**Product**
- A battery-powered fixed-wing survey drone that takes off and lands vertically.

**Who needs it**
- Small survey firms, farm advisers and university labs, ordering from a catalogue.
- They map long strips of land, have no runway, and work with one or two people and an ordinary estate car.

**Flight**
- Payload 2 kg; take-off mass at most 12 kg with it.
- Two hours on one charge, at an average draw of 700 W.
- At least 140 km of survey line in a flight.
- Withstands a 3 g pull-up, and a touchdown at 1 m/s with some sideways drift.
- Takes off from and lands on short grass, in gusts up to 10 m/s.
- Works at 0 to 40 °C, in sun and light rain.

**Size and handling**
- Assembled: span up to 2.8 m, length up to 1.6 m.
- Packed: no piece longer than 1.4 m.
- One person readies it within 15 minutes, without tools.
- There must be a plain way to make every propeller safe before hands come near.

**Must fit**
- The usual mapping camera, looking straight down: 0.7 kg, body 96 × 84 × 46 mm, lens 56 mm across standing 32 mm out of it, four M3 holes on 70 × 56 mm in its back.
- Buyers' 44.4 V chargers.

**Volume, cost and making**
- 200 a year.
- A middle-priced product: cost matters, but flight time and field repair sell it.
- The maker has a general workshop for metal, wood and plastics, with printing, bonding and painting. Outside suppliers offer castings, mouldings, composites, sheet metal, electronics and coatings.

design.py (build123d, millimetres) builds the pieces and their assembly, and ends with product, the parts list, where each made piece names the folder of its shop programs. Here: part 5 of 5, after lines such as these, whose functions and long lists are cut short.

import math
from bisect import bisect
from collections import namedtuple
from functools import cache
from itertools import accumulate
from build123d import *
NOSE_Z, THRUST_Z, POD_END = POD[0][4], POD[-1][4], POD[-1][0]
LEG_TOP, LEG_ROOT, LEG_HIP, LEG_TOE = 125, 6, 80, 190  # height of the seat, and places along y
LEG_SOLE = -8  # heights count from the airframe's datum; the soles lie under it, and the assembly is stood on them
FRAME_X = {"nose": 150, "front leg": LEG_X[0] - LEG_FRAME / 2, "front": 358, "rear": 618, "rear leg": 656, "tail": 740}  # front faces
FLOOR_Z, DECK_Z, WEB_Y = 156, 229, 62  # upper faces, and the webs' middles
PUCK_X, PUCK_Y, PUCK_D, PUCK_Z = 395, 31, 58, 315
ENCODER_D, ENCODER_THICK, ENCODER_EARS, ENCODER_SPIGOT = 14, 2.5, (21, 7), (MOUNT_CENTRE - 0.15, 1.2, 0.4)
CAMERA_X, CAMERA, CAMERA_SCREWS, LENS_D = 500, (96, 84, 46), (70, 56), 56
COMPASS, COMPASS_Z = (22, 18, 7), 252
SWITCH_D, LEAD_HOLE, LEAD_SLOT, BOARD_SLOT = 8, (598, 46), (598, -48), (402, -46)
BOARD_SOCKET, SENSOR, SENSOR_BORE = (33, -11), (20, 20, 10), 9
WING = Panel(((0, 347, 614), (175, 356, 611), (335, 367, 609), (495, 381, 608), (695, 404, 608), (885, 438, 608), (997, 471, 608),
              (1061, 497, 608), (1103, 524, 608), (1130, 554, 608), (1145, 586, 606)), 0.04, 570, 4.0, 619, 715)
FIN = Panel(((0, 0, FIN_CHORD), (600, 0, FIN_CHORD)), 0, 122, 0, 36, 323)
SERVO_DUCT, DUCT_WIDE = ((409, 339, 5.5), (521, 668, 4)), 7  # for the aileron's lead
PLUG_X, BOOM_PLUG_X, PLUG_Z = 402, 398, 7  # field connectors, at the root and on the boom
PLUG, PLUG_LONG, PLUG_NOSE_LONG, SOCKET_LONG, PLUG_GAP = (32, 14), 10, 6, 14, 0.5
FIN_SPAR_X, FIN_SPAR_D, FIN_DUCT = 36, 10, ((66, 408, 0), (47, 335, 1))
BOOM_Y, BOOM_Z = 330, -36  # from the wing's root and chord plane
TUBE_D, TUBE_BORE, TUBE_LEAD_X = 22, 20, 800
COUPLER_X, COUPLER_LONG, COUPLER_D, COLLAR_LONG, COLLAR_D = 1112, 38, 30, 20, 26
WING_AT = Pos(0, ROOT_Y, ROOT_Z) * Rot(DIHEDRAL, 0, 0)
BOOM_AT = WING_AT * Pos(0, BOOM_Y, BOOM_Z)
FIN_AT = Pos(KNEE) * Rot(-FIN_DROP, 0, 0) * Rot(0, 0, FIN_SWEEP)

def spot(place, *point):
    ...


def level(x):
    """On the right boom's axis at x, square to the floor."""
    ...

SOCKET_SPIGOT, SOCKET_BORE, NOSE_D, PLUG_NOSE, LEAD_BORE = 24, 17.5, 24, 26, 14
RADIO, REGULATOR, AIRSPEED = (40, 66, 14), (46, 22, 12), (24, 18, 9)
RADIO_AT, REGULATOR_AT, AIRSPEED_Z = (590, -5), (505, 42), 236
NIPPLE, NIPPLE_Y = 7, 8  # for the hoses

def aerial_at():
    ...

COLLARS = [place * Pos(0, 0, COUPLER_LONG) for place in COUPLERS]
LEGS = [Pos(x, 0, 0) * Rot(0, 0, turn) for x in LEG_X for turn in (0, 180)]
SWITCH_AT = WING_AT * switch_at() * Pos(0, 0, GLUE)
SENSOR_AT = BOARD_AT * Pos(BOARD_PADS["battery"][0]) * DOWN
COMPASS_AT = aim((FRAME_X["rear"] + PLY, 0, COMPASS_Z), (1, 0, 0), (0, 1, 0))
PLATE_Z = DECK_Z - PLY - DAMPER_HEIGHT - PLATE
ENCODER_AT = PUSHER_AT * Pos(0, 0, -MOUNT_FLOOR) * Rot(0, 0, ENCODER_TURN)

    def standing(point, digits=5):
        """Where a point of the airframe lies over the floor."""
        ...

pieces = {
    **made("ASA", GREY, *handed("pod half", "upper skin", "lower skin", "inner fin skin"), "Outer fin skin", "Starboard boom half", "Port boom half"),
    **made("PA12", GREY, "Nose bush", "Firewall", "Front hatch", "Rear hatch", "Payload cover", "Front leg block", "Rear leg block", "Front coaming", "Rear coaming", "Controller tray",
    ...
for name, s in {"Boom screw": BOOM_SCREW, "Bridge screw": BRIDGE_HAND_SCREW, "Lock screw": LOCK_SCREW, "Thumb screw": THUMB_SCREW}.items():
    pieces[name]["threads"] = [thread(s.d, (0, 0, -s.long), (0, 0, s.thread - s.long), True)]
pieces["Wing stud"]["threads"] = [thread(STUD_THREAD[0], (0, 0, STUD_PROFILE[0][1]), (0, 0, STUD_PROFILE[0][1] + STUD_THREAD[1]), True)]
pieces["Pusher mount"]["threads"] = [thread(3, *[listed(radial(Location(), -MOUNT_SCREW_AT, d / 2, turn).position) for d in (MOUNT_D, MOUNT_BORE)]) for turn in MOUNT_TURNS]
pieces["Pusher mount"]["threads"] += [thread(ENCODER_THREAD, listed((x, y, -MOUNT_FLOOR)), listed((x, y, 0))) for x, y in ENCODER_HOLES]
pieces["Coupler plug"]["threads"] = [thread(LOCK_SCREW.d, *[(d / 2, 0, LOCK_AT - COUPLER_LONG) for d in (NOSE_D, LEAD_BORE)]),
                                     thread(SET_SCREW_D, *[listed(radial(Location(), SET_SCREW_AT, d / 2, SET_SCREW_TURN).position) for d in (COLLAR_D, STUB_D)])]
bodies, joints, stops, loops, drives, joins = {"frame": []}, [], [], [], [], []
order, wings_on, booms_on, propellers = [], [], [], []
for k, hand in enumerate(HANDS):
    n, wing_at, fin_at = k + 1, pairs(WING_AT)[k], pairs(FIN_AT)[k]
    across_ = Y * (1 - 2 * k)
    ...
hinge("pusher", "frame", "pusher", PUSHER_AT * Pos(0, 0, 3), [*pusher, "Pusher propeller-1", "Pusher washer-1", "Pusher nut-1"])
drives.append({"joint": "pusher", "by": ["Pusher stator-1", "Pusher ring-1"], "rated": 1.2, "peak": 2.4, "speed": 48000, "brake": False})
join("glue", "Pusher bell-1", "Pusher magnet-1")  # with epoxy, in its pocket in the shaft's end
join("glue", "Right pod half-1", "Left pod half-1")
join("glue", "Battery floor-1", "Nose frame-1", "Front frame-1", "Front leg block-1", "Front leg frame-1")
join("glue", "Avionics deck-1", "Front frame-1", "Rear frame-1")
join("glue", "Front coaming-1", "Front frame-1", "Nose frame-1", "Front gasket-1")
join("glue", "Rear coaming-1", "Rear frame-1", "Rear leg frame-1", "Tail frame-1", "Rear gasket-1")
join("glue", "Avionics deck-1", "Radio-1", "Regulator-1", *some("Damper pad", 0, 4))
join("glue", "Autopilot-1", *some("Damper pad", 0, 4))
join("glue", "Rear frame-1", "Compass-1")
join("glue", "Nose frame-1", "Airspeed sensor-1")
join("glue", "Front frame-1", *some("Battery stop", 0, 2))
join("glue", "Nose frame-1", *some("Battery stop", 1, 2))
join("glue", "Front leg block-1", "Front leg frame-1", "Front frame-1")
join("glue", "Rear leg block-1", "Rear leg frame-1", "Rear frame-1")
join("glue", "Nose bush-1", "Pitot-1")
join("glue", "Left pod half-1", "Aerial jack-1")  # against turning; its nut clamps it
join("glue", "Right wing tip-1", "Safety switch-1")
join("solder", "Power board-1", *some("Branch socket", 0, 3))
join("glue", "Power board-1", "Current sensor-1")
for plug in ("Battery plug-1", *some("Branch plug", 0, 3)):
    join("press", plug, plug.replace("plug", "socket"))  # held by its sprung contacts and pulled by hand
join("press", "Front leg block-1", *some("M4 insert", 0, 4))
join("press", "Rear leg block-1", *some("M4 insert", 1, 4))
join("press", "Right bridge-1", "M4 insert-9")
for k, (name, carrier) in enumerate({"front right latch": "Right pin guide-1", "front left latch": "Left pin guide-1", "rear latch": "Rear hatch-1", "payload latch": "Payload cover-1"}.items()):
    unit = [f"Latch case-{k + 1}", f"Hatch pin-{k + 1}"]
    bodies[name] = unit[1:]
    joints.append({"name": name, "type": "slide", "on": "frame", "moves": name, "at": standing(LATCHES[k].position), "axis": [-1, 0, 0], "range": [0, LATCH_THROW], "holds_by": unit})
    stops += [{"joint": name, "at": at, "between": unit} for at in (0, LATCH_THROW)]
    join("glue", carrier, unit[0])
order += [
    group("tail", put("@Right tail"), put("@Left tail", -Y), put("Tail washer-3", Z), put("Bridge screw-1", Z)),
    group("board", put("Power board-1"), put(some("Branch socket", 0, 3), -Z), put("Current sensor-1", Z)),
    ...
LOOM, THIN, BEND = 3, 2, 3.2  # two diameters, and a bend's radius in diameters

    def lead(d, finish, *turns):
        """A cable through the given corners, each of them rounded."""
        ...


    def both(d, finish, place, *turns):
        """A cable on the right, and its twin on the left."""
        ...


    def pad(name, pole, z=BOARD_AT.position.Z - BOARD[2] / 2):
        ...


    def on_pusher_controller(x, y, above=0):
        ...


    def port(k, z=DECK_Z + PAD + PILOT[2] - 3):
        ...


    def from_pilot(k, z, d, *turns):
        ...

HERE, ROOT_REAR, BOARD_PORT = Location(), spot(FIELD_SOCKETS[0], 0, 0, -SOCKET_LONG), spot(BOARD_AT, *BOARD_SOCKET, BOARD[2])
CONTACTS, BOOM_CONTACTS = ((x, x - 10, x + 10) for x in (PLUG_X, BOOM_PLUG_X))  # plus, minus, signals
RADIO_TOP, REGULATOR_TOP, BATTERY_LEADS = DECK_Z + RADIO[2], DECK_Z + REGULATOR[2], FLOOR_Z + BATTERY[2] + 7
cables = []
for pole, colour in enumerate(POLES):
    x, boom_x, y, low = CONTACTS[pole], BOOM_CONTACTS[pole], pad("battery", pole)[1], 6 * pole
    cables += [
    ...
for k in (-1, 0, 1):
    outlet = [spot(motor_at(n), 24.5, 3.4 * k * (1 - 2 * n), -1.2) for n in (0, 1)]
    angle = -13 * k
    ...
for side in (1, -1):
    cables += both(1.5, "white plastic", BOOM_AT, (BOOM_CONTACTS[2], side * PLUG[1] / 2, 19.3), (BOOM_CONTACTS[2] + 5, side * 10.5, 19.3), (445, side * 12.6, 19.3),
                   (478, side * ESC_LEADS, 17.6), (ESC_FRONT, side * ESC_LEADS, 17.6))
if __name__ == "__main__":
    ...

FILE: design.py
    x, boom_x, plug_side = CONTACTS[2], BOOM_CONTACTS[2], BOOM_Y - PLUG[1] / 2
    knuckle = spot(FIN_AT.inverse() * level(1255), 0, 0, 3)
    cables += [
        *both(LOOM, "black rubber", HERE, port(1), port(1, 265), (x + 12, 34, 265), (x, 52, ROOT_REAR.Z), (x, ROOT_REAR.Y, ROOT_REAR.Z)),
        *both(LOOM, "black rubber", WING_AT, (x, PLUG_LONG, 5), (x, 110, 5), (boom_x, 290, 0), (boom_x, plug_side, 0)),
        *both(2.5, "black rubber", WING_AT, (x, PLUG_LONG, 10.5), (SERVO_DUCT[0][0], 300, SERVO_DUCT[0][2]), *SERVO_DUCT, (SERVO_DUCT[1][0], WING.servo_y - 36.5, WING.hinge_z)),
        *both(2.5, "black rubber", BOOM_AT, (BOOM_PLUG_X - 14, PLUG[1] / 2, 18.5), (389, 14.6, 19), (420, 14.8, 23.6), (585, 14.8, 23.6), (680, 15.15, 0),
              (TUBE_LEAD_X - 13, 15.15, 0), (TUBE_LEAD_X + 24, 2, 0), (860, 0, 4), (COUPLER_X + COUPLER_LONG - PLUG_NOSE - 16, 0, 4)),
        *both(2.5, "black rubber", FIN_AT, spot(FIN_AT.inverse() * COLLARS[0], 0, -3, 6.5 - PLUG_NOSE), knuckle, *FIN_DUCT, (FIN_DUCT[1][0], FIN.servo_y - 55, 1),
              (72, FIN.servo_y - 55, 1), (72, FIN.servo_y - 36.5, 1)),
        *both(LOOM, "black rubber", HERE, (PUCK_X, PUCK_Y, PUCK_Z), (PUCK_X, PUCK_Y, 298), port(2, 298), port(2)),
        lead(THIN, "black rubber", spot(SENSOR_AT, SENSOR[0] / 2, 0, 8), spot(SENSOR_AT, SENSOR[0], 0, 8), pad("sensor", 0, DECK_Z), pad("sensor", 0)),
        from_pilot(6, 256, LOOM, (410, BOARD_SLOT[1], 256), (410, BOARD_SLOT[1], 198), (BOARD_PORT.X, BOARD_PORT.Y, 198), BOARD_PORT),
        from_pilot(0, 256, THIN, (440, 50, 256), (386, 50, 247), (372, 76, 240), (340, 76, 240), (220, 62, AIRSPEED_Z), (143.4, 62, AIRSPEED_Z), (143.4, AIRSPEED[0] / 2, AIRSPEED_Z)),
        from_pilot(9, 259, THIN, (600, -26, 259), (642, -26, 259), spot(COMPASS_AT, 0, 0, 21), spot(COMPASS_AT, 0, 0, COMPASS[2] - 2.5)),
        from_pilot(3, 256, LOOM, (*REGULATOR_AT, 256), (*REGULATOR_AT, REGULATOR_TOP - 2.5)),
        # the switch's lead lies over the aileron's, and passes ahead of the servo
        lead(1.5, "black rubber", *[spot(WING_AT, a, b, c + 2.2) for a, b, c in ((x, PLUG_LONG, 10.5), (SERVO_DUCT[0][0], 300, SERVO_DUCT[0][2]), SERVO_DUCT[0],
                                                                                 (518.6, 661, 4), (496, 684, 3.8))], spot(SWITCH_AT, SWITCH_D / 2, 0, -9)),
        from_pilot(5, 254, THIN, (600, 26, 254), (650, 26, 254), on_pusher_controller(-10, 19, 30), on_pusher_controller(-10, 19)),
        lead(THIN, "black rubber", spot(ENCODER_AT, 0, 0, -ENCODER_THICK), (820, 0, THRUST_Z), (765, -19, THRUST_Z), on_pusher_controller(10, -19, 52), on_pusher_controller(10, -19)),
        from_pilot(11, 253, THIN, (*RADIO_AT, 253), (*RADIO_AT, RADIO_TOP - 2.5)),
        from_pilot(10, 267, THIN, (590, LEAD_SLOT[1], 267), (590, LEAD_SLOT[1], 200), (578, -30, 200), (CAMERA_X + CAMERA[0] / 2, -30, 200)),
        lead(THIN, "black rubber", (REGULATOR_AT[0] + REGULATOR[0] / 2, 36, 237), (548, 36, 237), (556, 20, 237), (RADIO_AT[0] - RADIO[0] / 2, 20, 237)),
        lead(THIN, "black rubber", (REGULATOR_AT[0] + REGULATOR[0] / 2, 40, 238), (560, 40, 238), (LEAD_HOLE[0] - 2, LEAD_HOLE[1], 238), (LEAD_HOLE[0] - 2, LEAD_HOLE[1], 200),
             (580, 30, 200), (CAMERA_X + CAMERA[0] / 2, 30, 200)),
        lead(THIN, "brown plastic", spot(aerial_at(), 0, 0, -8), spot(aerial_at(), 0, 0, -20), (597, LEAD_SLOT[1], 186), (597, LEAD_SLOT[1], 250), (597, -30, 250), (597, -30, RADIO_TOP)),
        *[lead(3, "clear silicone", (41, 0, NOSE_Z + 1.6 * k), (60, 0, NOSE_Z + 1.6 * k), (118, NIPPLE_Y * k, AIRSPEED_Z),
               (FRAME_X["nose"] - AIRSPEED[2] - NIPPLE, NIPPLE_Y * k, AIRSPEED_Z)) for k in (1, -1)],
    ]

    def rotors(turn):
        return {"front right rotor": turn, "rear left rotor": turn, "front left rotor": -turn, "rear right rotor": -turn}

    def surfaces(roll, pitch, yaw):
        return {"right aileron servo": roll, "left aileron servo": roll, "right ruddervator servo": pitch + yaw, "left ruddervator servo": yaw - pitch}

    product = {
        "name": "Twin-boom VTOL survey drone",
        "yearly": 200,
        "pieces": pieces, "bodies": bodies, "joins": joins, "joints": joints, "stops": stops, "loops": loops, "drives": drives, "cables": cables, "order": order,
        "tools": [{"on": "Camera plate-1", "at": standing((CAMERA_X, 0, PLATE_Z)), "payload_kg": 2}],
        "balances": True,
        "show": [
            {"move": surfaces(20, 25, 0), "seconds": 0.5},
            {"move": surfaces(-20, -25, 0), "seconds": 0.7},
            {"move": {**surfaces(0, 0, 0), **rotors(1080)}, "seconds": 1.3, "steady": True},
            {"move": {**surfaces(0, -12, 0), **rotors(1800), "pusher": 720}, "seconds": 1, "steady": True},
            {"move": {**surfaces(15, 0, 20), "pusher": 1800}, "seconds": 1, "steady": True},
            {"move": {**surfaces(-15, 0, -20), "pusher": 2880}, "seconds": 1, "steady": True},
            {"move": {**surfaces(0, 0, 0), **rotors(2160), "pusher": 3240}, "seconds": 0.5, "steady": True},
            {"move": rotors(2880), "seconds": 0.8, "steady": True},
        ],
        "spec": {"size": [1400, 2500, None], "grams": 10700, "volts": 44.4, "watts": 700, "run_hours": 2,
                 "loads": [*[{"on": f"Aileron rib-{k}", "newtons": 110, "way": [0, 0, 1]} for k in (1, 2)],  # the lift beyond a boom at 3 g
                           *[{"on": f"Lift motor base-{k}", "newtons": 59, "way": [0, 0, 1]} for k in range(1, 5)],  # full thrust: twice the greatest take-off weight
                           *[{"on": f"Leg-{k + 1}", "newtons": 200, "way": [0.3, 0, 1], "at": standing(spot(leg, 0, LEG_TOE - 10, LEG_SOLE))} for k, leg in enumerate(LEGS)]]},  # a drifting touchdown at 1 m/s
    }
